Our 12 V start-stop cars dip in voltage at every restart, and radios and screens reset.
We want a clamp for the battery's negative post with a built-in limiter for the starting current.

1. Volume 200,000 a year, at no more than €14 each, delivered.
2. It fits the EN 50342-2 negative post: 17.9 mm at the foot, taper 1 in 9, sometimes 0.3 mm under size. Fitters use a 10 mm spanner at 6 N m.
3. The earth cable has a lug with an 8.4 mm hole, up to 20 mm wide and 4.5 mm thick, for an M8 nut at 16 N m. Tightening must turn neither lug nor clamp. The cable may pull down with 100 N.
4. A sealed three-way plug (supply, start signal, LIN) comes from the left. It fits an oval of 15.8 x 8.8 mm, measured outside, with 1.2 x 0.6 mm blades at 4 mm pitch.
5. Room, seen from outside the battery wall, which stands 35 mm in front of the post's axis:
   - over the battery, from the axis: 30 mm left, 40 right, 25 behind; 35 up from the post's foot
   - in front of the wall, from the axis: 80 mm left (without the plug), 40 right, 85 forward; 35 up and 80 down from the foot.
6. A hand pressing on the front with 100 N must not bend it.
7. For the first 100 ms of a restart the battery (12.5 V, 4.5 milliohms) stays at 9 V or more. The starter circuit (8.5 milliohms) still gets 600 A. Life: 300,000 restarts.
8. Otherwise it carries 200 A for 15 minutes in still air at 105 °C, losing at most 20 W, and survives 2 kA for 10 ms.
9. With its control asleep or resetting, the earth stays fully connected. If the control fails for good, the unit may go dead but must not burn.
10. Service from -40 to +105 °C; electronics to IP54.
11. Mass 500 g at most. A workshop exchanges it without removing the battery.

**Design reasoning**

**Holding nine volts**

Without a limiter the loop is 4.5 + 8.5 = 13 milliohms, so 12.5 V drives 962 A and the battery falls to 8.2 V. To stay at 9 V, it may give 3.5 / 0.0045 = 778 A, which needs at least 3.1 milliohms more. To leave the starter 600 A, I may add at most 7.8. I aim at 5 milliohms: 12.5 / 0.018 = 694 A, and 9.4 V at the battery.

After 100 ms something must bypass that resistance. A relay is the obvious choice, but its contacts would have to make and break the starting circuit 300,000 times. I use MOSFETs. One of 0.85 milliohm would lose 34 W at 200 A; eight in parallel lose 4.3 W, and each takes 250 A of the 2 kA fault. They bridge the gap between two copper bars, one from the post and one to the cable. The driver holds them on unless the controller asks for limiting, so a sleeping controller leaves the earth connected.

**Where the electronics can go**

Supply, controller, driver and MOSFETs take a board of 62 x 70.2 mm. The free area over the battery is 70 x 60 mm with the post in it, so the board cannot lie beside the clamp. Above the clamp it fails on height: the raised jaw ends 18.7 mm above the post's foot, and a closed box 24 mm deep would reach 43 mm against 35. So the product is an L. The clamp and cable terminal lie over the battery, and the box hangs in front of the wall.

Each bar is 20 x 4 mm, bent once. The long legs lie 4 mm apart against the roof of the box, and the board bolts flat onto them. At 200 A the full section carries 2.5 A/mm², and 3.3 beside a 5 mm stud hole. The bars also lead the board's heat out to post and cable.

**Gripping the post**

The clamp is a split ring of forged brass. Its bore is 17.6 mm at the underside, so on a full-size post it seats 2.7 mm above the foot, and on one 0.3 mm smaller it still wedges, at the foot itself. An M6 bolt crosses the 3 mm slit. At 6 N m it pulls about 6 / (0.2 x 0.006) = 5 kN at most; I count on 4 after the lock nut's friction. With the bolt 14.5 mm from the axis and the ring's back about 10 mm beyond it, each half presses with 4 x 24.5 / 10 = 9.8 kN. At a friction of 0.2 that holds about 33 N m, twice what the cable nut asks. The square bolt head lies against a shoulder, so one spanner is enough.

A tail from the ring is silver-brazed onto the battery bar. A bolted joint there would add parts and one more contact in the main path. A hand pressing at the bottom of the box bends that bar's short leg: 100 N x 72 mm = 7.2 N m, over a section modulus of 53 mm³, gives 135 MPa. Plain copper softened by brazing would yield, so this bar is CuCr1Zr. The cable bar sees no brazing and is cheaper half-hard ETP copper.

**The torque of the cable nut**

In line with its long leg, the M8 stud would stand only 14 mm from the post's axis, inside the room that the ring needs. The cable bar's short leg therefore slants 15 mm to the right. Now 16 N m acts at the end of an L-shaped strip. Taken by the long leg alone, it would be torsion: 16,000 / 93 = 172 MPa of shear, too much for half-hard copper. A moulded collar ties both short legs together, and they take the torque on edge: 16,000 / 267 = 60 MPa. A moulded wall 5 mm high stands 0.4 mm from the edge of a 20 mm lug and stops it turning. Lug, conical washer and nut stack to 4.5 + 2 + 6.8 = 13.3 mm, and the stud is threaded to 14 mm above the bar.

**A resistor that is its own fuse**

In copper, 5 milliohms with enough metal to absorb the pulse would be about 0.9 m long. Manganin strip of 11 x 1.4 mm needs about 186 mm: 186 x 0.43 / 15.4 = 5.2 milliohms, or about 5.0 with its tin coat. I fold it above and beside the bars' short legs with 2.3 mm between folds. A start puts in 694² x 0.005 x 0.1 = 241 J, and 24 g of manganin warms about 24 K.

If the MOSFETs stay off for good, the car's current heats this resistor without end. A separate thermal fuse for hundreds of amperes would cost money and resistance. Instead I make the resistor from two strips, joined by a soldered lap of 5 x 11 mm. The solder melts at 221 °C. One strip is bent 3.5° further than it sits, so it then springs about 2 mm clear. At 200 A the heating is 200 W, and from cold the strips need about 10 s, losses ignored. They stand in air under a vented cap, outside the sealed box.

**Sealing and making it**

At 200,000 a year tooling is cheap per piece and handling is not. The housing, in flame-retardant PBT-GF30, is moulded round the bars and three signal pins, which leaves a tight tub without gaskets. It opens towards the battery, with walls of about 2 mm and draft; one slide forms the socket side and one the collar. Lid and cap are moulded in the same resin. Bars and pins are stamped, and the battery bar comes from strip of its own width. The cable bar's slant wastes about a third of its strip. The resistor strips are pierced and folded from coil, the clamp is hot forged and machined, and bolt and stud are cold headed. Nuts, conical washers and the four M5 board studs are bought.

Order of assembly:
1. Braze the clamp to its bar, laser-weld a strip to each bar, and tin both sides.
2. Clinch in the board studs and mould the housing.
3. Solder the link and press in the cable stud.
4. Bolt down the board and solder the pins.
5. Test, pot with 42 ml of epoxy, cure, and weld on the lid.
6. Snap on the cap; fit bolt, washer, nuts and label.

**Against the brief**

1. Price: not costed. Bars moulded in without gaskets, a snapped cap, strip mostly used at full width and a resistor that is its own fuse all serve it.
2. Post and spanner: met in nominal sizes. On an undersized post the bars lie level with the post's foot, with no gap left beneath them. Each 0.01 mm that the bore is over size lowers them by 0.09, so the bore must be made smaller by its tolerance.
3. Cable: lug and thread fit. The clamp's grip and the 100 N pull are to be tested.
4. Plug: the shroud and blades match its sizes; sealing is to be tested.
5. Room: met in nominal sizes; the heel's gap is open.
   - Over the battery: 24.5 mm left, 34.5 right, 20.3 behind, 25.2 up.
   - In front: 70.5 left, 30.5 right, 72.7 forward, 28 up, and 67.3 down, or 70 on a small post.
   - The lid clears the wall by 4.8 mm. The heel of the collar clears it by only 0.4, which matters on a small post, where the heel sinks below the foot. The tolerances of clamp, braze and moulding have to be added up, and the heel cut back if they exceed that gap.
6. Hand load: 135 MPa in the full section, and up to 7,200 / 42.7 = 169 beside the 4 mm peg hole if the tail takes no share; to be tested on brazed bars. If their yield strength is lower, the bar must be thicker.
7. Restart: met by calculation, at 9.4 V and 694 A. The 300,000 restarts are to be tested.
8. Current: I estimate a loss of 14 W, and 16 W in hot air; this and the fault current are to be tested. Held at 200 A and 105 °C without end, the plastic at the bars would pass the 130 °C that it lasts at. Whether it does so within the 15 minutes is not shown. The warming has to be calculated; if it is too much, the bars need more section or the housing a resin that lasts at more heat.
9. Failure: asleep or resetting, the bank is meant to stay on. The board is still drawn bare, so the driver's circuit has to be designed and this proved on it. The thermal link is to be tested, above all at 50 A, where it needs minutes. It works once, and the unit is then exchanged.
10. Climate and IP54: to be tested. Only the potted box is sealed; the terminals and resistor lie open.
11. Mass: met, 430 g. Exchange: met, with two nuts and a plug.

One job is open in the tooling: the bevelled pin tips need a coining blow that the strip tool does not have yet.

design.py (build123d, millimetres) builds the pieces and their assembly, and ends with product, the parts list, where each made piece names the folder of its shop programs. Its other words: bodies: what moves as one, the first standing still; joins: how the copies of a body hold; joints: a tree, each at 0 in the pose drawn; followers: pushed along until they touch; order: each copy with the way it comes from, and how far; show: about six seconds of the product at work; stands: false if it is held, hung or bolted down; mounted: what a wall, door or bench holds; comes_out: pulls right out; part_of: the larger machine; limbs: a latch, tab or flap that bends as part of its piece; yearly: how many are made in a year; spec: the ratings, loads, sizes and flows of such a product; tools: tool points with their payload; fills: oil, gas, sand, potting or vacuum in a vessel, not drawn.

FILE: design.py
"""Negative battery terminal with a starting-current limiter.

Module axes: x runs from the cap's top down the long leg, y across from the socket side, z from the flange to the broad face.
"""
from math import asin, atan2, cos, degrees, hypot, radians, sin, tan

from build123d import *


# Housing
WALL, BOX_DRAFT, DRAFT = 2, 1.5, 0.7
LENGTH, WIDTH, FLANGE_T = 93, 90, 1.7
MID = WIDTH / 2
BOX_X0, BOX_X1, BOX_Y, BOX_R, EDGE_R = 23.5, 92.5, 7, 3.2, 2.5
LOW_Z, HIGH_Z, RAMP_X0, RAMP_X1 = 17.5, 19, 56, 59
RIB_XS, RIB_T, RIB_H = (24.3, 40.3, 56.3), 1.9, 14
CHEEK_Z0, CHEEK_Z1, HEEL_X, HEEL_Z = -5.7, 16.3, 14.5, -9.6
SEAM_Z, RECESS = 11.5, 0.2
PANEL_AT, PANEL_SIZE = (75, MID), (18, 64)
DIMPLE_AT, DIMPLE_SIZE = (28.2, 27), (7, 2)
BARB_X, HOOD_BARB_X, BARB, BARB_W, BARB_PLAY = 9.5, 18, 0.7, 6, 0.15
# Socket for a sealed three-way car plug with 1.2 x 0.6 blades
SOCKET_X, SOCKET_Z, SOCKET_Y = 77, 14.3, -11
SOCKET_W, SOCKET_H, SOCKET_R, SOCKET_WALL, SOCKET_DRAFT = 15.8, 8.8, 4, 1.1, 0.6  # the rim is thick enough to fill
PIN_W, PIN_T, PIN_PITCH, PIN_TIP_Y, PIN_Y, PIN_FOOT_Z = 1.2, 0.6, 4, -1, 12, 8.3
PIN_XS = [SOCKET_X + i * PIN_PITCH for i in (-1, 0, 1)]

# Lid and label
LID_T, LID_Y, LIP_T, LIP_H, PLAY = 1.5, 5.5, 1.2, 2, 0.25
BULGE_X0, BULGE_X1, BULGE_END, BULGE_Z = 26.5, 45, 56, -5.2
LABEL_AT, LABEL_SIZE, LABEL_T, LABEL_R = (36, 50), (11, 50), 0.1, 1

# Cap
CAP_T, CAP_Y0, CAP_Y1, CAP_Z0, CAP_Z1 = 1.5, 2, 84.7, -7.4, 18
CAP_RIM, CAP_LIP, APRON_X = 13, 11.5, 22.5
HOOD_X, HOOD_Y0, HOOD_Y1, HOOD_Z0, HOOD_Z1, HOOD_R = 4, -2, 26, -8, 27.5, 8.5
BOSS_AT, BOSS_D, BOSS_H = (9, -0.8), 12.8, 2.3
VENT_AT, VENT_SIZE = (62, 7.5), (10, 6)
SCREEN_X, SCREEN_Y, SCREEN_Z, SCREEN_T = 20.5, 4.5, 16.6, 1.6
CAP_STEP = [(30, -9), (WIDTH, -9), (WIDTH, 3), (60, 3)]

# Bars: the long legs lie against the roof, the short legs in a saddle on the end wall
BAR_T, BAR_W, BAR_GAP, BEND_R, BEND_K = 4, 20, 4, 4, 0.38
BAR_X0, BAR_X1, BATTERY_END_Z, END_SLANT, CABLE_KNEE_Z = 19, 82, -24.5, 20, -12
BAR_TOP = LOW_Z - WALL
BAR_Z = BAR_TOP - BAR_T
BEND_X, BEND_Z = BAR_X0 + BAR_T + BEND_R, BAR_Z - BEND_R
CABLE_Y = MID + BAR_W + BAR_GAP
SADDLE_X0, SADDLE_X1, SADDLE_Y, SADDLE_Z, COLLAR_T, COLLAR_Z = 20.5, 24.5, 31, 10, 2.5, -5.5

# Resistor: two folded strips, 5 milliohms together with their tin. Each path is its start in y, then straight runs and the turns after them.
STRIP_W, STRIP_T, STRIP_Z, FOLD_R = 11, 1.4, 1.8, 1.85
FIXED_PATH = 47, [(32.5, -180), (17, 180), (17, -180), (20.5, 0)]
SPRUNG_PATH = 79, [(11.3, -90), (STRIP_T, 90), (23, -180), (23, 180), (34, 0)]
SPRUNG_FREE = 3.5  # degrees by which its foot is bent further than it sits: let go, its tip stands 2 mm off the fixed strip
BATTERY_PIP_Y, CABLE_PIP_Y, PIP_D, PIP_HOLE = 41.5, 73.5, 3.2, 3.4

# Electronics
BOARD_T, BOARD_EDGES, PIN_HOLE, BOARD_REST = 1.6, (27, 89, 9.8, 80), 1.7, (33, 14)
BOARD_STUD_D, BOARD_STUD_HOLE, BOARD_STUD_XS, BOARD_STUD_OFFSET = 5, 5.5, (43, 69), 3
BATTERY_STUDS = [(x, MID - BOARD_STUD_OFFSET) for x in BOARD_STUD_XS]
CABLE_STUDS = [(x, CABLE_Y + BOARD_STUD_OFFSET) for x in BOARD_STUD_XS]
BOARD_WASHER, CABLE_WASHER = (5.3, 11, 1.2), (8.4, 18, 2)  # DIN 6796: bore, outside, thickness

# Post clamp, about the post's axis: z up from the ring's underside, jaws towards -x
POST_D, POST_TAPER = 17.9, 1 / 9  # EN 50342-2 negative post
POST_RISE = 2.7  # the ring sits so far above the post's foot, and so still wedges on a post that is 0.3 under size
BORE_D = POST_D - POST_RISE * POST_TAPER
POST_AT = (23, 59.5, -45)
RING_X, RING_R, RING_H, PARTING, FORGE_DRAFT = -0.8, 13, 14, 7, 3  # the ring is thinnest at its back, where it bends
NECK_L, NECK_W = 11, 24
JAW_L, JAW_ROOT, JAW_W, JAW_Z0, JAW_Z1, PAD_Z, SLIT = 19.5, 8.5, 20, 6, 15, 16, 3
TAIL_L, TAIL_W, TAIL_ANGLE, TAIL_Z0, TAIL_Z1 = 34, 18, -27, 1, 9.5
PEG_Z, PEG_HOLE, PEG_H, BRAZE_GAP = -18, 4, 2.5, 0.1
BOLT_X, BOLT_Z, BOLT_D, BOLT_L, BOLT_THREAD, BOLT_HOLE = -14.5, 10.5, 6, 30, 23, 6.4
HEAD_W, HEAD_H, HEAD_R = 10, 4, 1.5
HEAD_SHOULDER, NUT_SHOULDER = BOLT_X + HEAD_W / 2 + 0.3, -7
CLOSING = 0.75  # at 6 N m the jaws and the bolt give 0.4, and the lead of the post beds in by the rest

# Cable stud, for a lug with an 8.4 hole
STUD_Y, STUD_Z, STUD_D, STUD_PITCH, STUD_THREAD, STUD_L = 84, -35, 8, 1.25, 14, 22.5
PILOT_D, KNURL_D, KNURL_TOP, STUD_HOLE, STUD_HEAD_D = 5, 9.1, 3.5, 9, 13
SINK_D, SINK_ANGLE = 14, 120  # the head lies flush, level with the ring's underside
STOP_Z, STOP_T, STOP_H = STUD_Z + 10.3, 4, 5  # for a lug up to 20 wide

REST_X = LENGTH - (POST_AT[0] - BOLT_Z + HEAD_W / 2 - HEAD_R)
REST_Z = -(POST_AT[2] + BOLT_X - HEAD_W / 2 + HEAD_R)
TILT = degrees(atan2(REST_Z, REST_X) + asin(HEAD_R / hypot(REST_X, REST_Z)))
POSE = Rot(0, TILT, 0) * Pos(-LENGTH, -MID, 0)
UPRIGHT, FLIP = Rot(0, -90, 0), Rot(180, 0, 0)
CLAMP = POSE * Pos(POST_AT) * UPRIGHT
ON = (Align.CENTER, Align.CENTER, Align.MIN)


def side(y):
    """The x-z plane at y; it faces the socket side."""
    return Plane.XZ.offset(-y)


def span(u0, u1, v0, v1, r=0):
    """A rectangle given by its edges."""
    with BuildSketch(mode=Mode.PRIVATE) as outline:
        with Locations(((u0 + u1) / 2, (v0 + v1) / 2)):
            RectangleRounded(u1 - u0, v1 - v0, r) if r else Rectangle(u1 - u0, v1 - v0)
    return outline.sketch


def figure(*corners):
    """A polygon; a third number rounds its corner."""
    with BuildSketch(mode=Mode.PRIVATE) as outline:
        Polygon(*[c[:2] for c in corners], align=None)
        for u, v, r in (c for c in corners if len(c) == 3):
            fillet(outline.vertices().sort_by_distance((u, v, 0))[0], r)
    return outline.sketch


def pad(plane, outline, height, draft=DRAFT):
    """A tapered extrusion from a plane; a negative height runs out of its back."""
    with BuildPart(mode=Mode.PRIVATE) as body:
        extrude(outline, abs(height), taper=draft)
    return plane * (body.part if height > 0 else body.part.mirror(Plane.XY))


def drafted(outline, z0, parting, z1, draft, r=0):
    """A body that tapers both ways from its parting plane."""
    with BuildPart(mode=Mode.PRIVATE) as body:
        add([pad(Plane.XY.offset(parting), outline, z - parting, draft) for z in (z1, z0)])
        if r:
            levels = body.edges().group_by(Axis.Z)
            fillet(levels[0] + levels[-1], r)
    return body.part


def box_form(inset):
    """The electronics box, or the room that lies inset from its outside."""
    with BuildPart(mode=Mode.PRIVATE) as form:
        extrude(span(BOX_X0 + inset, BOX_X1 - inset, BOX_Y + inset, WIDTH - BOX_Y - inset, BOX_R - inset), HIGH_Z - inset, taper=BOX_DRAFT)
        step = figure((0, LOW_Z - inset), (RAMP_X0, LOW_Z - inset, 4), (RAMP_X1, HIGH_Z - inset), (0, HIGH_Z))
        extrude(side(WIDTH) * step, WIDTH, mode=Mode.SUBTRACT)
        fillet(form.edges().filter_by(Axis.Y).sort_by_distance((RAMP_X1, MID, HIGH_Z - inset))[0], 4)
        roof = form.edges().filter_by_position(Axis.Z, LOW_Z - inset - 0.1, HIGH_Z + 1)
        fillet(roof - roof.filter_by(Axis.Y).filter_by_position(Axis.X, RAMP_X0 - 3, RAMP_X1 + 3), EDGE_R - inset)
    return form.part


def side_rib(height):
    """A triangular rib from the flange's edge up the side wall."""
    with BuildPart(mode=Mode.PRIVATE) as rib:
        root = BOX_Y + 1.5
        extrude(figure((-RIB_T / 2, -0.2), (RIB_T / 2, -0.2), (RIB_T / 2 + 0.1, root), (-RIB_T / 2 - 0.1, root)), height + 2, taper=DRAFT)
        extrude(Plane.YZ * figure((0, 0), (root, 0), (root, height), (BOX_Y + 0.6, height), (0, FLANGE_T)), RIB_T, both=True, mode=Mode.INTERSECT)
    return rib.part


def corner_brace():
    """Three ribs that fan out from the flange's end over the cheek."""
    with BuildPart(mode=Mode.PRIVATE) as brace:
        x = RIB_XS[0]
        with BuildSketch(mode=Mode.PRIVATE) as fan:
            add(figure((x + 1.1, 1), (x - 1.2, 1), (x - 3, HEEL_Z - 1), (x - 1, HEEL_Z - 1)))
            add(figure((x + 0.6, -0.2), (x - 0.6, 1.6), (CAP_RIM + 0.5, -6.6), (CAP_RIM + 1.5, -8.2)))
            add(figure((x - 1.2, 1), (x + 0.8, 1.6), (19.8, 16), (18, 15.4)))
        add(pad(side(BOX_Y + 1), fan.sketch, BOX_Y + 1))
        slopes = figure((0, 0), (BOX_Y - 0.5, HEEL_Z), (BOX_Y + 1, HEEL_Z), (BOX_Y + 1, CHEEK_Z1), (BOX_Y - 1, CHEEK_Z1), (0, FLANGE_T))
        extrude(Plane.YZ * slopes, 30, mode=Mode.INTERSECT)
    return brace.part


def socket_oval(grow):
    w, h = SOCKET_W / 2 + grow, SOCKET_H / 2 + grow
    return span(-w, w, -h, h, SOCKET_R + grow)


def saddle():
    """Ribs and a collar tie the short legs together, so that they take the cable nut's torque on edge"""
    with BuildPart(mode=Mode.PRIVATE) as seat:
        base, far = Plane.YZ.offset(SADDLE_X1), WIDTH - BOX_Y - WALL / 2
        add(pad(Plane.XY.offset(COLLAR_Z - 1), span(SADDLE_X0, SADDLE_X1 + 0.5, SADDLE_Y + 1, far), SADDLE_Z - COLLAR_Z + 1))
        add(pad(base, span(SADDLE_Y, far, HEEL_Z, COLLAR_Z), BAR_X0 - COLLAR_T - SADDLE_X1))
        # A sleeve on the cable bar ends in a wall that keeps the lug from turning with its nut.
        add(pad(base, cable_leg(WALL) & span(0, 2 * WIDTH, STOP_Z, HEEL_Z + 1), BAR_X0 - COLLAR_T - SADDLE_X1))
        add(pad(base, span(STUD_Y - BAR_W / 2, STUD_Y + BAR_W / 2, STOP_Z, STOP_Z + STOP_T), BAR_X0 - STOP_H - SADDLE_X1))
        under = figure((BAR_X0 + BAR_T, STUD_Z), (30, STUD_Z), (30, 0), (SADDLE_X1, 0), (SADDLE_X1 - 0.15, HEEL_Z), (BAR_X0 + BAR_T, HEEL_Z))
        extrude(side(0) * under, -2 * WIDTH, mode=Mode.SUBTRACT)
    return seat.part


def pin_outline():
    h, tip, foot = PIN_W / 2, PIN_TIP_Y - PIN_Y, PIN_FOOT_Z - SOCKET_Z
    return figure((tip, -0.3), (tip + 1, -h), (-h, -h, 0.3), (-h, foot + 0.6), (-0.3, foot), (0.3, foot), (h, foot + 0.6), (h, h, 1), (tip + 1, h), (tip, 0.3))


def make_signal_pin():
    with BuildPart() as pin:
        extrude(Plane.YZ * pin_outline(), PIN_T / 2, both=True)
        # The tip is bevelled on both contact faces
        tip = PIN_TIP_Y - PIN_Y
        for face in (PIN_T / 2, -PIN_T / 2):
            extrude(figure((face / 2, tip), (face, tip), (face, tip + PIN_T)), PIN_W, both=True, mode=Mode.SUBTRACT)
    return pin.part


def make_housing():
    pin, bars = make_signal_pin(), [make_battery_bar(), make_cable_bar()]
    with BuildPart() as housing:
        # Flange and box
        extrude(Plane.YZ.offset(BOX_X0) * figure((0, 0), (WIDTH, 0), (WIDTH, FLANGE_T), (MID, FLANGE_T + 0.8), (0, FLANGE_T)), LENGTH - BOX_X0)
        fillet(housing.edges().filter_by(Axis.Z).group_by(Axis.X)[-1], 3)
        add(box_form(0))
        # The lower side wall stands proud of a seam.
        extrude(side(BOX_Y + 1) * span(RIB_XS[0], SOCKET_X, 1, SEAM_Z), 1)
        # Ribs, and the cheeks that carry the cap
        ribs = [side_rib(CHEEK_Z1 if x == RIB_XS[0] else RIB_H).moved(Pos(x, 0)) for x in RIB_XS]
        with BuildPart(mode=Mode.PRIVATE) as cheek:
            add(drafted(span(CAP_T, BOX_X0 + WALL, BOX_Y, BOX_Y + WALL), HEEL_Z, 0, CHEEK_Z1, DRAFT))
            profile = figure((0, CHEEK_Z0 + 3), (3, CHEEK_Z0), (HEEL_X - 0.2, CHEEK_Z0), (HEEL_X, HEEL_Z - 1), (BOX_X0, HEEL_Z - 1), (BOX_X0 + WALL, 0), (30, CHEEK_Z1 + 1), (4, CHEEK_Z1 + 1), (0, CHEEK_Z1 - 3))
            extrude(side(WIDTH) * profile, WIDTH, mode=Mode.INTERSECT)
        add([*ribs, cheek.part])
        mirror(ribs, side(MID))
        # The far cheek's lower half tapers towards the cap as well
        far = WIDTH - BOX_Y
        taper = pad(Plane.YZ.offset(BOX_X0 + WALL), span(far - WALL, far, HEEL_Z - 1, 1) + span(MID, WIDTH, 0, HIGH_Z), -BOX_X0 - WALL)
        add(cheek.part.mirror(side(MID)) & taper)
        add(corner_brace())
        # Barbs for the cap: one on the far cheek's face, one on each edge of the near cheek
        extrude(figure((BARB_X - 4, far - 0.4), (BARB_X, far - 0.4), (BARB_X, far + 0.3 + BARB), (BARB_X - 0.6, far + 0.3 + BARB)), BARB_W, taper=DRAFT)
        low, high = HOOD_Z0 + CAP_T - BARB, SCREEN_Z + 0.2 + BARB
        for ramp in (figure((BARB_X - 3.6, CHEEK_Z0 + 0.2), (BARB_X - 3.1, low + BARB + 0.1), (BARB_X - 0.4, low), (BARB_X, low), (BARB_X, CHEEK_Z0 + 0.2)),
                     figure((HOOD_BARB_X - 5, CHEEK_Z1 - 0.2), (HOOD_BARB_X, CHEEK_Z1 - 0.2), (HOOD_BARB_X, high), (HOOD_BARB_X - 0.5, high))):
            extrude(side(BOX_Y + WALL - 0.2) * ramp, WALL - 0.4)
        # Socket shroud, the rib under it and the latch nub
        mouth = Plane((SOCKET_X, SOCKET_Y, SOCKET_Z), x_dir=(1, 0, 0), z_dir=(0, -1, 0))
        reach = BOX_Y + 3 - SOCKET_Y
        add(pad(mouth.offset(-reach), socket_oval(0.2), reach, SOCKET_DRAFT))
        add(pad(side(BOX_Y + 1), span(SOCKET_X - 1.4, SOCKET_X + 1.4, 1, SOCKET_Z), BOX_Y + 1))
        nub = figure((2, -0.3), (5.5, -0.3), (5.5, 1.2), (4.5, 1.2))
        extrude(Plane.YZ.offset(SOCKET_X) * nub.moved(Pos(SOCKET_Y, SOCKET_Z + SOCKET_H / 2)), 1, both=True)
        add(pad(mouth, socket_oval(-SOCKET_WALL), SOCKET_Y - BOX_Y, SOCKET_DRAFT), mode=Mode.SUBTRACT)
        # A key lets the plug in one way up only
        add(pad(mouth.offset(SOCKET_Y - BOX_Y), span(-2.5, -1.4, SOCKET_H / 2 - SOCKET_WALL - 1, SOCKET_H / 2 - 0.5), 11))
        # Room, the bed and saddle of the bars, ribs round the pins and a rest for the board
        add(box_form(WALL), mode=Mode.SUBTRACT)
        bed = span(BOX_X0, BAR_X1 + WALL, MID - BAR_W / 2 - WALL, WIDTH - BOX_Y)
        add(pad(Plane.XY.offset(HIGH_Z), bed, BAR_Z + 1 - HIGH_Z) & box_form(WALL / 2))
        add(saddle())
        for x in PIN_XS:
            add(pad(Plane.XY.offset(HIGH_Z - 1.5), span(x - 1.25, x + 1.25, BOX_Y + 1.5, PIN_Y + 1.8), BAR_Z - HIGH_Z + 1.5))
        with Locations((*BOARD_REST, BAR_Z)):
            Cone(1, 1.1, BAR_T + 0.5, align=ON)
        # Pins and bars are moulded in, and leave a tight tub for the potting
        with Locations([(x, PIN_Y, SOCKET_Z) for x in PIN_XS]):
            add(pin, mode=Mode.SUBTRACT)
        add(bars, mode=Mode.SUBTRACT)
        with Locations([(x, y, BAR_Z) for x, y in BATTERY_STUDS + CABLE_STUDS]):
            Cylinder(BOARD_STUD_D / 2, BAR_T, align=ON, mode=Mode.SUBTRACT)
        # Recesses for the label and the type panel
        for place, (w, h), z in ((LABEL_AT, LABEL_SIZE, LOW_Z), (PANEL_AT, PANEL_SIZE, HIGH_Z)):
            with BuildSketch(Pos(*place, z)):
                RectangleRounded(w + 1, h + 1, LABEL_R + 0.5)
            extrude(amount=-RECESS, mode=Mode.SUBTRACT)
        with BuildSketch(Pos(*DIMPLE_AT, LOW_Z)):
            SlotOverall(*DIMPLE_SIZE, rotation=90)
        extrude(amount=-RECESS, mode=Mode.SUBTRACT)
    return housing.part


def bulge_form(inset):
    """The lid's bulge, or the hollow inset from it."""
    with BuildPart(mode=Mode.PRIVATE) as form:
        x0, z = BULGE_X0 + inset, BULGE_Z + inset
        add(pad(Plane.XY, span(x0, BULGE_END + 6, BOX_Y + WALL + inset, WIDTH - BOX_Y - WALL - inset, 2.2 - inset), z, BOX_DRAFT))
        profile = figure((0, z), (BULGE_X1, z, 10), (BULGE_END, inset - LID_T), (BULGE_END, 1), (0, 1))
        extrude(side(WIDTH) * profile, WIDTH, mode=Mode.INTERSECT)
    return form.part


def make_lid():
    with BuildPart() as lid:
        inner = BOX_Y + WALL + PLAY
        with BuildSketch():
            add(span(BOX_X0 + WALL + PLAY, LENGTH - 1.2, LID_Y, WIDTH - LID_Y, 2))
            add(span(SADDLE_X1 + PLAY, BULGE_X1, inner, WIDTH - inner))
        extrude(amount=-LID_T)
        fillet(lid.edges().group_by(Axis.Z)[0].filter_by_position(Axis.X, BOX_X0 + WALL, LENGTH), 0.9)
        add(bulge_form(0))
        add(bulge_form(LID_T), mode=Mode.SUBTRACT)
        # The lip is a shear joint all round the wall, drawn as welded
        mouth, hollow = (span(BOX_X0 + t, BOX_X1 - t, BOX_Y + t, WIDTH - BOX_Y - t, r) for t, r in ((WALL, BOX_R - WALL), (WALL + LIP_T, 0.5)))
        add(pad(Plane.XY, mouth, LIP_H, BOX_DRAFT))
        extrude(hollow, LIP_H, mode=Mode.SUBTRACT)
    return lid.part


def cap_form(inset):
    """Crown, hood and boss before the rim is shaped, or the room inset from them."""
    with BuildPart(mode=Mode.PRIVATE) as form:
        base, grow = Plane.YZ.offset(APRON_X), 0.25 - inset
        add(pad(base, span(CAP_Y0 - grow, CAP_Y1 + grow, CAP_Z0 - grow, CAP_Z1 + grow, 2.3 - inset), inset - APRON_X))
        fillet(form.edges().group_by(Axis.X)[0], 1.9 - inset)
        extrude(Plane.YZ * figure(*CAP_STEP), 0.4, both=True, mode=Mode.SUBTRACT)
        with BuildPart():
            add(pad(base, span(HOOD_Y0 - grow, HOOD_Y1 + grow, HOOD_Z0 - grow, HOOD_Z1 + grow), HOOD_X + inset - APRON_X))
            fillet(edges().group_by(Axis.X)[0].sort_by(Axis.Z)[-1], HOOD_R - inset)
            fillet(edges().group_by(Axis.X)[0].sort_by(Axis.Z)[0], 3 - inset)
            fillet([e for e in faces().sort_by(Axis.Y)[0].edges() if e.center().X < APRON_X - 1], 2.6 - inset)
        with BuildPart():
            r = BOSS_D / 2 - 1.4 * inset
            with Locations(Pos(CAP_T + inset, *BOSS_AT) * UPRIGHT):
                Cone(r, r - 0.1, CAP_T + BOSS_H, align=ON)
            fillet(edges().group_by(Axis.X)[0], 1.8 - inset)
    return form.part


def cap_rim():
    """All that lies past the cap's rim."""
    with BuildPart(mode=Mode.PRIVATE) as past:
        clear, beyond = CAP_LIP - 1, [(50, -50), (50, 50)]
        near = figure((CAP_LIP, HOOD_Z0 - 0.5), (CAP_LIP, -50), *beyond, (17, 50), (17, 30), (19.3, 18, 2.5), (CAP_RIM, 15.5, 3), (CAP_RIM, HOOD_Z0 + 1.5, 3))
        extrude(side(HOOD_Y1 + 1) * near, 50)
        # The rim lets air in over the bars and drops to an apron over the resistor
        far = figure((clear, -50), *beyond, (APRON_X, 50), (APRON_X, 12), (CAP_RIM + 1, 4), (CAP_RIM + 1, -3), (clear, -4.5))
        extrude(side(HOOD_Y1 + 1) * far, -WIDTH)
    return past.part


def cap_openings():
    """The vent in the top, and the three windows for the barbs."""
    with BuildPart(mode=Mode.PRIVATE) as vent:
        with BuildSketch(Plane.YZ):
            with Locations(VENT_AT):
                RectangleRounded(*VENT_SIZE, 1.5)
        extrude(amount=CAP_T)
    with BuildPart(mode=Mode.PRIVATE) as far:
        extrude(side(CAP_Y1 - 3) * span(BARB_X - 4, BARB_X + BARB_PLAY, -2 * PLAY, BARB_W + 2 * PLAY), -40)
    with BuildPart(mode=Mode.PRIVATE) as near:
        extrude(span(BARB_X - 3.5, BARB_X + BARB_PLAY, BOX_Y - 0.1, BOX_Y + WALL + 0.5).moved(Pos(0, 0, CHEEK_Z0)), -40)
    with BuildPart(mode=Mode.PRIVATE) as screen:
        extrude(span(HOOD_BARB_X - 3.5, HOOD_BARB_X + BARB_PLAY, BOX_Y - 0.3, BOX_Y + WALL + 0.5).moved(Pos(0, 0, SCREEN_Z + SCREEN_T)), -60)
    return vent.part, far.part, near.part, screen.part


def make_cap():
    with BuildPart() as cap:
        add(cap_form(0))
        add(cap_form(CAP_T), mode=Mode.SUBTRACT)
        add(cap_rim(), mode=Mode.SUBTRACT)
        # A screen under the hood guides the cap onto the near cheek and latches on it, and a rib locates it sideways
        add(pad(Plane.YZ.offset(HOOD_X + 1), span(SCREEN_Y, HOOD_Y1 - 0.5, SCREEN_Z, SCREEN_Z + SCREEN_T), SCREEN_X - HOOD_X - 1))
        add(pad(Plane.YZ.offset(CAP_T), span(HOOD_Y0, BOX_Y, 10, 11.2), CAP_RIM - CAP_T) & cap_form(CAP_T / 2))
        add(cap_openings(), mode=Mode.SUBTRACT)
    return cap.part


def make_label():
    with BuildPart() as label:
        with BuildSketch():
            RectangleRounded(*LABEL_SIZE, LABEL_R)
        extrude(amount=LABEL_T)
    return label.part


def bent_bar(y, leg, studs, pip_y):
    """A bar with that short leg, holes for the board's studs, and a half-sheared pip that locates a resistor strip."""
    with BuildPart(mode=Mode.PRIVATE) as bar:
        section = (Plane.YZ.offset(BEND_X) * span(y - BAR_W / 2, y + BAR_W / 2, BAR_Z, BAR_TOP)).face()
        extrude(section, BAR_X1 - BEND_X)
        with Locations(studs):
            Hole(BOARD_STUD_D / 2)
        revolve(section, Axis((BEND_X, 0, BEND_Z), (0, -1, 0)), 90)
        extrude(Plane.YZ.offset(BAR_X0) * leg, BAR_T)
        for x, mode in ((BAR_X0, Mode.ADD), (BAR_X0 + BAR_T, Mode.SUBTRACT)):
            with Locations(Pos(x, pip_y, STRIP_Z) * UPRIGHT):
                Cylinder(PIP_D / 2, STRIP_T, align=ON, mode=mode)
    return bar.part


def battery_leg():
    """The battery bar's short leg (y, z), with a slanted end under the clamp's tail."""
    y0, y1, rise = MID - BAR_W / 2, MID + BAR_W / 2, BAR_W / 2 * tan(radians(END_SLANT))
    return figure((y0, BATTERY_END_Z + rise), (y1, BATTERY_END_Z - rise), (y1, BEND_Z), (y0, BEND_Z))


def make_battery_bar():
    with BuildPart() as bar:
        add(bent_bar(MID, battery_leg(), BATTERY_STUDS, BATTERY_PIP_Y))
        with Locations(Pos(BAR_X0, MID, PEG_Z) * UPRIGHT):
            Hole(PEG_HOLE / 2)
    return bar.part


def cable_leg(grow=0):
    """The cable bar's short leg (y, z), which slants out to the stud."""
    with BuildSketch(mode=Mode.PRIVATE) as leg:
        half = BAR_W / 2 + grow
        add(span(CABLE_Y - half, CABLE_Y + half, CABLE_KNEE_Z, BEND_Z))
        SlotCenterPoint(((CABLE_Y + STUD_Y) / 2, (CABLE_KNEE_Z + STUD_Z) / 2), (STUD_Y, STUD_Z), 2 * half)
    return leg.sketch


def make_cable_bar():
    with BuildPart() as bar:
        add(bent_bar(CABLE_Y, cable_leg(), CABLE_STUDS, CABLE_PIP_Y))
        with Locations(Pos(BAR_X0 + BAR_T, STUD_Y, STUD_Z) * Rot(0, 90, 0)):
            CounterSinkHole(STUD_HOLE / 2, SINK_D / 2, counter_sink_angle=SINK_ANGLE)
    return bar.part


def folded_strip(path, pip_y):
    """A resistor strip that stands with its foot over a bar's pip."""
    start, runs = path
    with BuildPart() as strip:
        with BuildSketch(Plane.XY.offset(STRIP_Z)):
            with BuildLine():
                point, way = Vector(BAR_X0 - STRIP_T / 2, start), Vector(0, -1)
                for length, turn in runs:
                    run = Line(point, point + way * length)
                    if turn:
                        bend = JernArc(run @ 1, way, FOLD_R, turn)
                        point, way = bend @ 1, bend % 1
            trace(line_width=STRIP_T)
        extrude(amount=STRIP_W / 2, both=True)
        with Locations(Pos(BAR_X0, pip_y, STRIP_Z) * UPRIGHT):
            Cylinder(PIP_HOLE / 2, STRIP_T, align=ON, mode=Mode.SUBTRACT)
    return strip.part


def make_resistor():
    return folded_strip(FIXED_PATH, BATTERY_PIP_Y)


def make_sprung_resistor():
    return folded_strip(SPRUNG_PATH, CABLE_PIP_Y)


def clamp_forging():
    """Ring, jaw lug and tail as they leave the dies, with stock on the lug's sides."""
    with BuildSketch(mode=Mode.PRIVATE) as ring:
        with BuildLine():
            back = CenterArc((RING_X, 0), RING_R, -100, 200)
            FilletPolyline(back @ 1, (-NECK_L, NECK_W / 2), (-NECK_L, -NECK_W / 2), back @ 0, radius=2)
        make_face()
    with BuildPart(mode=Mode.PRIVATE) as forging:
        add(drafted(ring.sketch, 0, PARTING, RING_H, FORGE_DRAFT, 1.2))
        add(drafted(span(0, TAIL_L, -TAIL_W / 2, TAIL_W / 2, 5).rotate(Axis.Z, TAIL_ANGLE), TAIL_Z0, PARTING, TAIL_Z1, FORGE_DRAFT, 0.8))
        fillet(forging.edges(Select.NEW), 1.5)
        # A rebate and a peg under the tail locate the battery bar
        y, lap = MID - POST_AT[1], POST_AT[0] - BAR_X0
        shoulder = Pos(BATTERY_END_Z - POST_AT[2] - BRAZE_GAP, y) * Rot(0, 0, END_SLANT) * Rot(90, 0, 0)
        extrude(shoulder * figure((-0.25, 0), (TAIL_L, 0), (TAIL_L, lap), (0, lap)), TAIL_W, both=True, mode=Mode.SUBTRACT)
        with Locations((PEG_Z - POST_AT[2], y, lap - PEG_H)):
            Cone(PEG_HOLE / 2 - 0.35, PEG_HOLE / 2 - BRAZE_GAP, PEG_H, align=ON)
        add(drafted(span(-JAW_L, -JAW_ROOT, -JAW_W / 2 - 0.8, JAW_W / 2 + 0.8, 1.6), JAW_Z0, PARTING, JAW_Z1, FORGE_DRAFT, 0.9))
        fillet(forging.edges(Select.NEW), 1)
        # The far jaw is raised to carry the nut.
        extrude(span(0.6 - JAW_L, -0.6 - JAW_ROOT, 0.5, JAW_W / 2 + 0.2, 1.2).moved(Pos(0, 0, JAW_Z1 - 1)), PAD_Z - JAW_Z1 + 1, taper=FORGE_DRAFT)
        fillet(forging.edges().group_by(Axis.Z)[-1], 0.8)
    return forging.part


def make_post_clamp():
    with BuildPart() as clamp:
        add(clamp_forging())
        Cone(BORE_D / 2, (BORE_D - PAD_Z * POST_TAPER) / 2, PAD_Z, align=ON, mode=Mode.SUBTRACT)
        # Slit, and the seats of head and nut; the near shoulder keeps the head from turning.
        with BuildSketch():
            add(span(-30, 0, -SLIT / 2, SLIT / 2))
            add(span(-30, HEAD_SHOULDER, -RING_R, -JAW_W / 2))
            add(span(-30, NUT_SHOULDER, JAW_W / 2, RING_R))
        extrude(amount=PAD_Z, mode=Mode.SUBTRACT)
        with Locations(Pos(BOLT_X, 0, BOLT_Z) * Rot(90, 0, 0)):
            Hole(BOLT_HOLE / 2)
    return clamp.part


def bolt_shank(d):
    """Half section of the bolt under its head, with the thread at diameter d; it lies loose in both jaws"""
    return [(0, -BOLT_L), (d / 2 - 0.4, -BOLT_L), (d / 2, 0.6 - BOLT_L), (d / 2, BOLT_THREAD - BOLT_L + 1), (BOLT_D / 2, BOLT_THREAD - BOLT_L + 2), (BOLT_D / 2, 0)]


def make_clamp_bolt():
    with BuildPart() as bolt:
        with BuildSketch():
            RectangleRounded(HEAD_W, HEAD_W, HEAD_R)
        extrude(amount=HEAD_H)
        revolve((Plane.XZ * figure(*bolt_shank(BOLT_D), (0, 0))).face())
    return bolt.part


def sink_depth(d):
    """How deep the stud's countersink is where it is d across."""
    return round((SINK_D - d) / 2 / tan(radians(SINK_ANGLE / 2)), 2)


def stud_profile(d):
    """Half section of the stud with its thread at diameter d: countersunk head, knurled neck with its lead-in, thread, pilot."""
    top = BAR_T + STUD_THREAD + 1
    return [(0, 0), (STUD_HEAD_D / 2, 0), (STUD_HEAD_D / 2, sink_depth(STUD_HEAD_D)), (KNURL_D / 2, sink_depth(KNURL_D)), (KNURL_D / 2, KNURL_TOP),
            (d / 2, KNURL_TOP + 0.6 * (KNURL_D - d)), (d / 2, top - (d - PILOT_D) / 3), (PILOT_D / 2, top), (PILOT_D / 2, STUD_L - 0.3), (PILOT_D / 2 - 0.3, STUD_L), (0, STUD_L)]


def make_cable_stud():
    with BuildPart() as stud:
        revolve((Plane.XZ * figure(*stud_profile(STUD_D))).face())
    return stud.part


def make_nut(d, flats, height, collar=0):
    """Hexagon nut, plain or with a nylon collar."""
    with BuildPart() as nut:
        with BuildSketch():
            RegularPolygon(flats / 2, 6, major_radius=False)
        extrude(amount=height)
        Cone(flats / 2 + 1.7 * height, flats / 2 - 0.2, height, align=ON, mode=Mode.INTERSECT)
        if collar:
            with Locations((0, 0, height)):
                Cone(0.47 * flats, 0.4 * flats, collar, align=ON)
        Hole(d / 2)
    return nut.part


def make_washer(bore, outside, thickness):
    """Conical spring washer, pressed flat by its nut."""
    with BuildPart() as washer:
        Cylinder(outside / 2, thickness, align=ON)
        Hole(bore / 2)
    return washer.part


def make_board_stud():
    with BuildPart() as stud:
        Cylinder(BOARD_STUD_D / 2, 12, align=ON)
        chamfer(stud.edges().sort_by(Axis.Z)[-1], 0.6)
    return stud.part


def make_control_board():
    """It hangs under the bars, with the MOSFETs and all other parts towards the lid."""
    with BuildPart() as board:
        with BuildSketch(Pos(0, 0, BOARD_T) * FLIP):
            add(span(*BOARD_EDGES, 1))
            for places, d in ((BATTERY_STUDS + CABLE_STUDS, BOARD_STUD_HOLE), ([(x, PIN_Y) for x in PIN_XS], PIN_HOLE)):
                with Locations(places):
                    Circle(d / 2, mode=Mode.SUBTRACT)
        extrude(amount=BOARD_T)
    return board.part


def at(x, y, z, frame=POSE):
    return [round(v, 3) for v in (frame * Pos(x, y, z)).position]


UP = [-cos(radians(TILT)), 0, sin(radians(TILT))]  # along the post
OUT = [sin(radians(TILT)), 0, cos(radians(TILT))]  # out of the broad face
DOWN, IN = [-v for v in UP], [-v for v in OUT]

if __name__ == "__main__":
    pin, board_stud, board_washer, board_nut = make_signal_pin(), make_board_stud(), make_washer(*BOARD_WASHER), make_nut(BOARD_STUD_D, 8, 4.7)
    seats = [POSE * Pos(x, y, BAR_Z) * FLIP for x, y in BATTERY_STUDS + CABLE_STUDS]
    assembly = Compound(children=[
        POSE * make_housing(),  # Housing-1
        POSE * make_lid(),  # Lid-1
        POSE * make_cap(),  # Cap-1
        POSE * Pos(*LABEL_AT, LOW_Z - RECESS) * make_label(),  # Label-1
        POSE * make_battery_bar(),  # Battery bar-1
        POSE * make_cable_bar(),  # Cable bar-1
        POSE * make_resistor(),  # Resistor-1
        POSE * make_sprung_resistor(),  # Sprung resistor-1
        POSE * Pos(0, 0, BAR_Z) * FLIP * make_control_board(),  # Control board-1
        *[POSE * Pos(x, PIN_Y, SOCKET_Z) * pin for x in PIN_XS],  # Signal pin
        *[seat * Pos(0, 0, -BAR_T) * board_stud for seat in seats],  # Board stud
        *[seat * Pos(0, 0, BOARD_T) * board_washer for seat in seats],  # Board washer
        *[seat * Pos(0, 0, BOARD_T + BOARD_WASHER[2]) * board_nut for seat in seats],  # Board nut
        CLAMP * make_post_clamp(),  # Post clamp-1
        CLAMP * Pos(BOLT_X, -JAW_W / 2, BOLT_Z) * Rot(90, 0, 0) * make_clamp_bolt(),  # Clamp bolt-1
        CLAMP * Pos(BOLT_X, JAW_W / 2, BOLT_Z) * Rot(-90, 0, 0) * make_nut(BOLT_D, 10, 5.2, collar=1.8),  # Clamp nut-1
        POSE * Pos(BAR_X0 + BAR_T, STUD_Y, STUD_Z) * UPRIGHT * make_cable_stud(),  # Cable stud-1
        POSE * Pos(BAR_X0, STUD_Y, STUD_Z) * UPRIGHT * make_washer(*CABLE_WASHER),  # Cable washer-1
        POSE * Pos(BAR_X0 - CABLE_WASHER[2], STUD_Y, STUD_Z) * UPRIGHT * make_nut(STUD_D, 13, 6.8),  # Cable nut-1
    ])


def copies(name, count):
    return [f"{name}-{i + 1}" for i in range(count)]


STUDS, PINS = copies("Board stud", 4), copies("Signal pin", len(PIN_XS))
product = {
    "name": "Negative battery terminal with starting-current limiter",
    "yearly": 200000,
    "part_of": "car",
    "stands": False,
    "mounted": ["Post clamp-1"],  # on the battery's post
    "pieces": {
        "Housing": {"folder": "housing", "material": "PBT-GF30 V0", "finish": "#252629 plastic"},
        "Lid": {"folder": "lid", "material": "PBT-GF30 V0", "finish": "#252629 plastic"},
        "Cap": {"folder": "cap", "material": "PBT-GF30 V0", "finish": "#2c2d30 plastic"},
        "Label": {"folder": "label", "material": "polyester film", "finish": "white plastic"},
        "Battery bar": {"folder": "battery_bar", "material": "copper CuCr1Zr", "finish": "tin"},
        "Cable bar": {"folder": "cable_bar", "material": "copper ETP", "finish": "tin"},  # half hard
        "Resistor": {"folder": "resistor", "material": "manganin copper alloy", "finish": "tin"},
        "Sprung resistor": {"folder": "sprung_resistor", "material": "manganin copper alloy", "finish": "tin"},
        "Control board": {"folder": "control_board", "material": "FR4", "finish": "green plastic"},
        "Signal pin": {"folder": "signal_pin", "material": "brass C260", "finish": "tin"},
        "Post clamp": {"folder": "post_clamp", "material": "brass CW617N", "finish": "#8f8d86 matt tin"},
        "Clamp bolt": {"folder": "clamp_bolt", "material": "bolt steel 23MnB4", "finish": "#8f8d86 zinc flake",
                       "threads": [{"male": True, "d": BOLT_D, "pitch": 1, "from": [0, 0, -BOLT_L], "to": [0, 0, BOLT_THREAD - BOLT_L]}]},
        "Cable stud": {"folder": "cable_stud", "material": "bolt steel 23MnB4", "finish": "#b4b6b8 zinc flake",
                       "threads": [{"male": True, "d": STUD_D, "pitch": STUD_PITCH, "from": [0, 0, BAR_T + 1.5 * STUD_PITCH], "to": [0, 0, BAR_T + STUD_THREAD]}]},
        "Clamp nut": {"bought": "ISO7040 M6"},  # locked by its nylon insert
        "Cable nut": {"bought": "ISO4032 M8"},
        "Cable washer": {"bought": "conical spring washer DIN 6796, 8.4 x 18 x 2", "material": "spring steel", "finish": "#b4b6b8 zinc flake", "grams": 3.1},
        "Board stud": {"bought": "STUD M5x12"},
        "Board washer": {"bought": "conical spring washer DIN 6796, 5.3 x 11 x 1.2", "material": "spring steel", "finish": "#b4b6b8 zinc flake", "grams": 0.7},
        "Board nut": {"bought": "ISO4032 M5"},
    },
    "bodies": {"module": ["Housing-1"], "clamp nut": ["Clamp nut-1"], "cable nut": ["Cable nut-1"]},
    "joins": [
        ["Post clamp-1", "Battery bar-1", "solder"],  # silver brazed by induction
        ["Resistor-1", "Battery bar-1", "weld"], ["Sprung resistor-1", "Cable bar-1", "weld"],  # by laser, through the feet
        # Thermal link: tin-silver solder at the resistor's hot middle. It melts at 221 C if the MOSFETs stay off under load, and the strips spring apart.
        ["Sprung resistor-1", "Resistor-1", "solder"],
        # The knurl is drawn plain at its mean diameter; its crests stand 0.2 higher and cut into the hole
        ["Cable stud-1", "Cable bar-1", "press"],
        *[[stud, bar, "press"] for bar, studs in (("Battery bar-1", STUDS[:2]), ("Cable bar-1", STUDS[2:])) for stud in studs],
        *[["Housing-1", insert, "overmould"] for insert in ("Battery bar-1", "Cable bar-1", *PINS)],
        *[[pin, "Control board-1", "solder"] for pin in PINS],  # soft solder
        ["Lid-1", "Housing-1", "weld"],  # ultrasonic
        ["Cap-1", "Housing-1", "snap"],
        ["Label-1", "Housing-1", "glue"],
    ],
    # Each nut runs from tight to off its thread. The battery's post stops the clamp nut; in the car, the cable's lug lies under the washer.
    "joints": [
        {"name": "tighten", "type": "screw", "on": "module", "moves": "clamp nut", "at": at(BOLT_X, JAW_W / 2, BOLT_Z, CLAMP), "axis": [0, -1, 0], "pitch": 1, "range": [-360 * (BOLT_L - JAW_W), 360 * CLOSING], "comes_out": True},
        {"name": "cable nut", "type": "screw", "on": "module", "moves": "cable nut", "at": at(BAR_X0, STUD_Y, STUD_Z), "axis": UP, "pitch": STUD_PITCH, "range": [0, 360 * STUD_THREAD / STUD_PITCH], "comes_out": True},
    ],
    "limbs": [{"name": "jaw", "of": "Post clamp-1", "box": [[-JAW_L - 1, 0, -1], [7, RING_R + 1, PAD_Z + 1]], "at": at(7, 7.5, PARTING, CLAMP), "axis": UP, "range": [0, 2.7]}],
    "followers": [{"joint": "jaw", "between": ["jaw", "Clamp nut-1"], "toward": -1}],
    "fills": [{"in": "Housing-1", "of": "epoxy potting", "litres": 0.042}],  # it covers the board's nuts and stays under the lid's lip
    "order": [
        {"put": ["Battery bar-1"]},
        {"put": ["Post clamp-1"], "from": UP, "travel": 30},
        {"put": ["Resistor-1"], "from": UP, "travel": 25},  # each side is tinned whole before its studs go in
        {"put": STUDS[:2], "from": OUT, "travel": 20},
        {"group": "cable side", "steps": [
            {"put": ["Cable bar-1"]},
            {"put": ["Sprung resistor-1"], "from": UP, "travel": 25},
            {"put": STUDS[2:], "from": OUT, "travel": 20}]},
        {"put": ["@cable side"], "from": UP, "travel": 90},
        {"put": PINS, "from": OUT, "travel": 20},
        {"put": ["Housing-1"], "path": [[6 * v for v in DOWN], [60 * v for v in OUT]]},  # it is moulded round the bars and pins, and then the link is soldered
        {"put": ["Cable stud-1"], "from": DOWN, "travel": 25},
        {"put": ["Control board-1"], "from": IN, "travel": 25},
        {"put": copies("Board washer", 4), "from": IN, "travel": 25},
        {"put": copies("Board nut", 4), "from": IN, "travel": 25},
        {"put": ["Lid-1"], "from": IN, "travel": 15},  # once the pins are soldered and the potting has cured
        {"put": ["Cap-1"], "from": UP, "travel": 30},
        {"put": ["Clamp bolt-1"], "from": [0, -1, 0], "travel": 30},
        {"put": ["Clamp nut-1"], "from": [0, 1, 0], "travel": 15},
        {"put": ["Cable washer-1"], "from": UP, "travel": 25},
        {"put": ["Cable nut-1"], "from": UP, "travel": 25},
        {"put": ["Label-1"], "from": OUT, "travel": 10},
    ],
    "show": [{"move": {"cable nut": 1800}, "seconds": 1.5}, {"move": {"cable nut": 0}, "seconds": 1.5},
             {"move": {"tighten": -720}, "seconds": 1}, {"move": {"tighten": 360 * CLOSING}, "seconds": 2}],
    "spec": {"volts": 12, "amps": 200, "ka": 2, "watts_lost": 14, "ip": 54, "grams": 430,  # only the potted box is sealed: terminals and resistor lie open
             "swap": {"pull": UP, "grip": "Housing-1", "release": "tighten", "live": False, "tools": True},  # the plug and the cable nut come off too
             "loads": [{"joint": "tighten", "newton_metres": 6}, {"joint": "cable nut", "newton_metres": 16}, {"on": "Housing-1", "newtons": 100, "way": IN, "at": at(85, MID, HIGH_Z)},
                       *[{"on": "Cable stud-1", "newtons": 100, "way": way} for way in (IN, DOWN)]],
             "mates": [["Post clamp-1", "post clamp -", at(0, 0, 0, CLAMP), DOWN], ["Cable stud-1", "stud M8", at(BAR_X0, STUD_Y, STUD_Z), UP],
                       ["Housing-1", "sealed 3-way car plug", at(SOCKET_X, SOCKET_Y, SOCKET_Z), [0, -1, 0]]]},
}
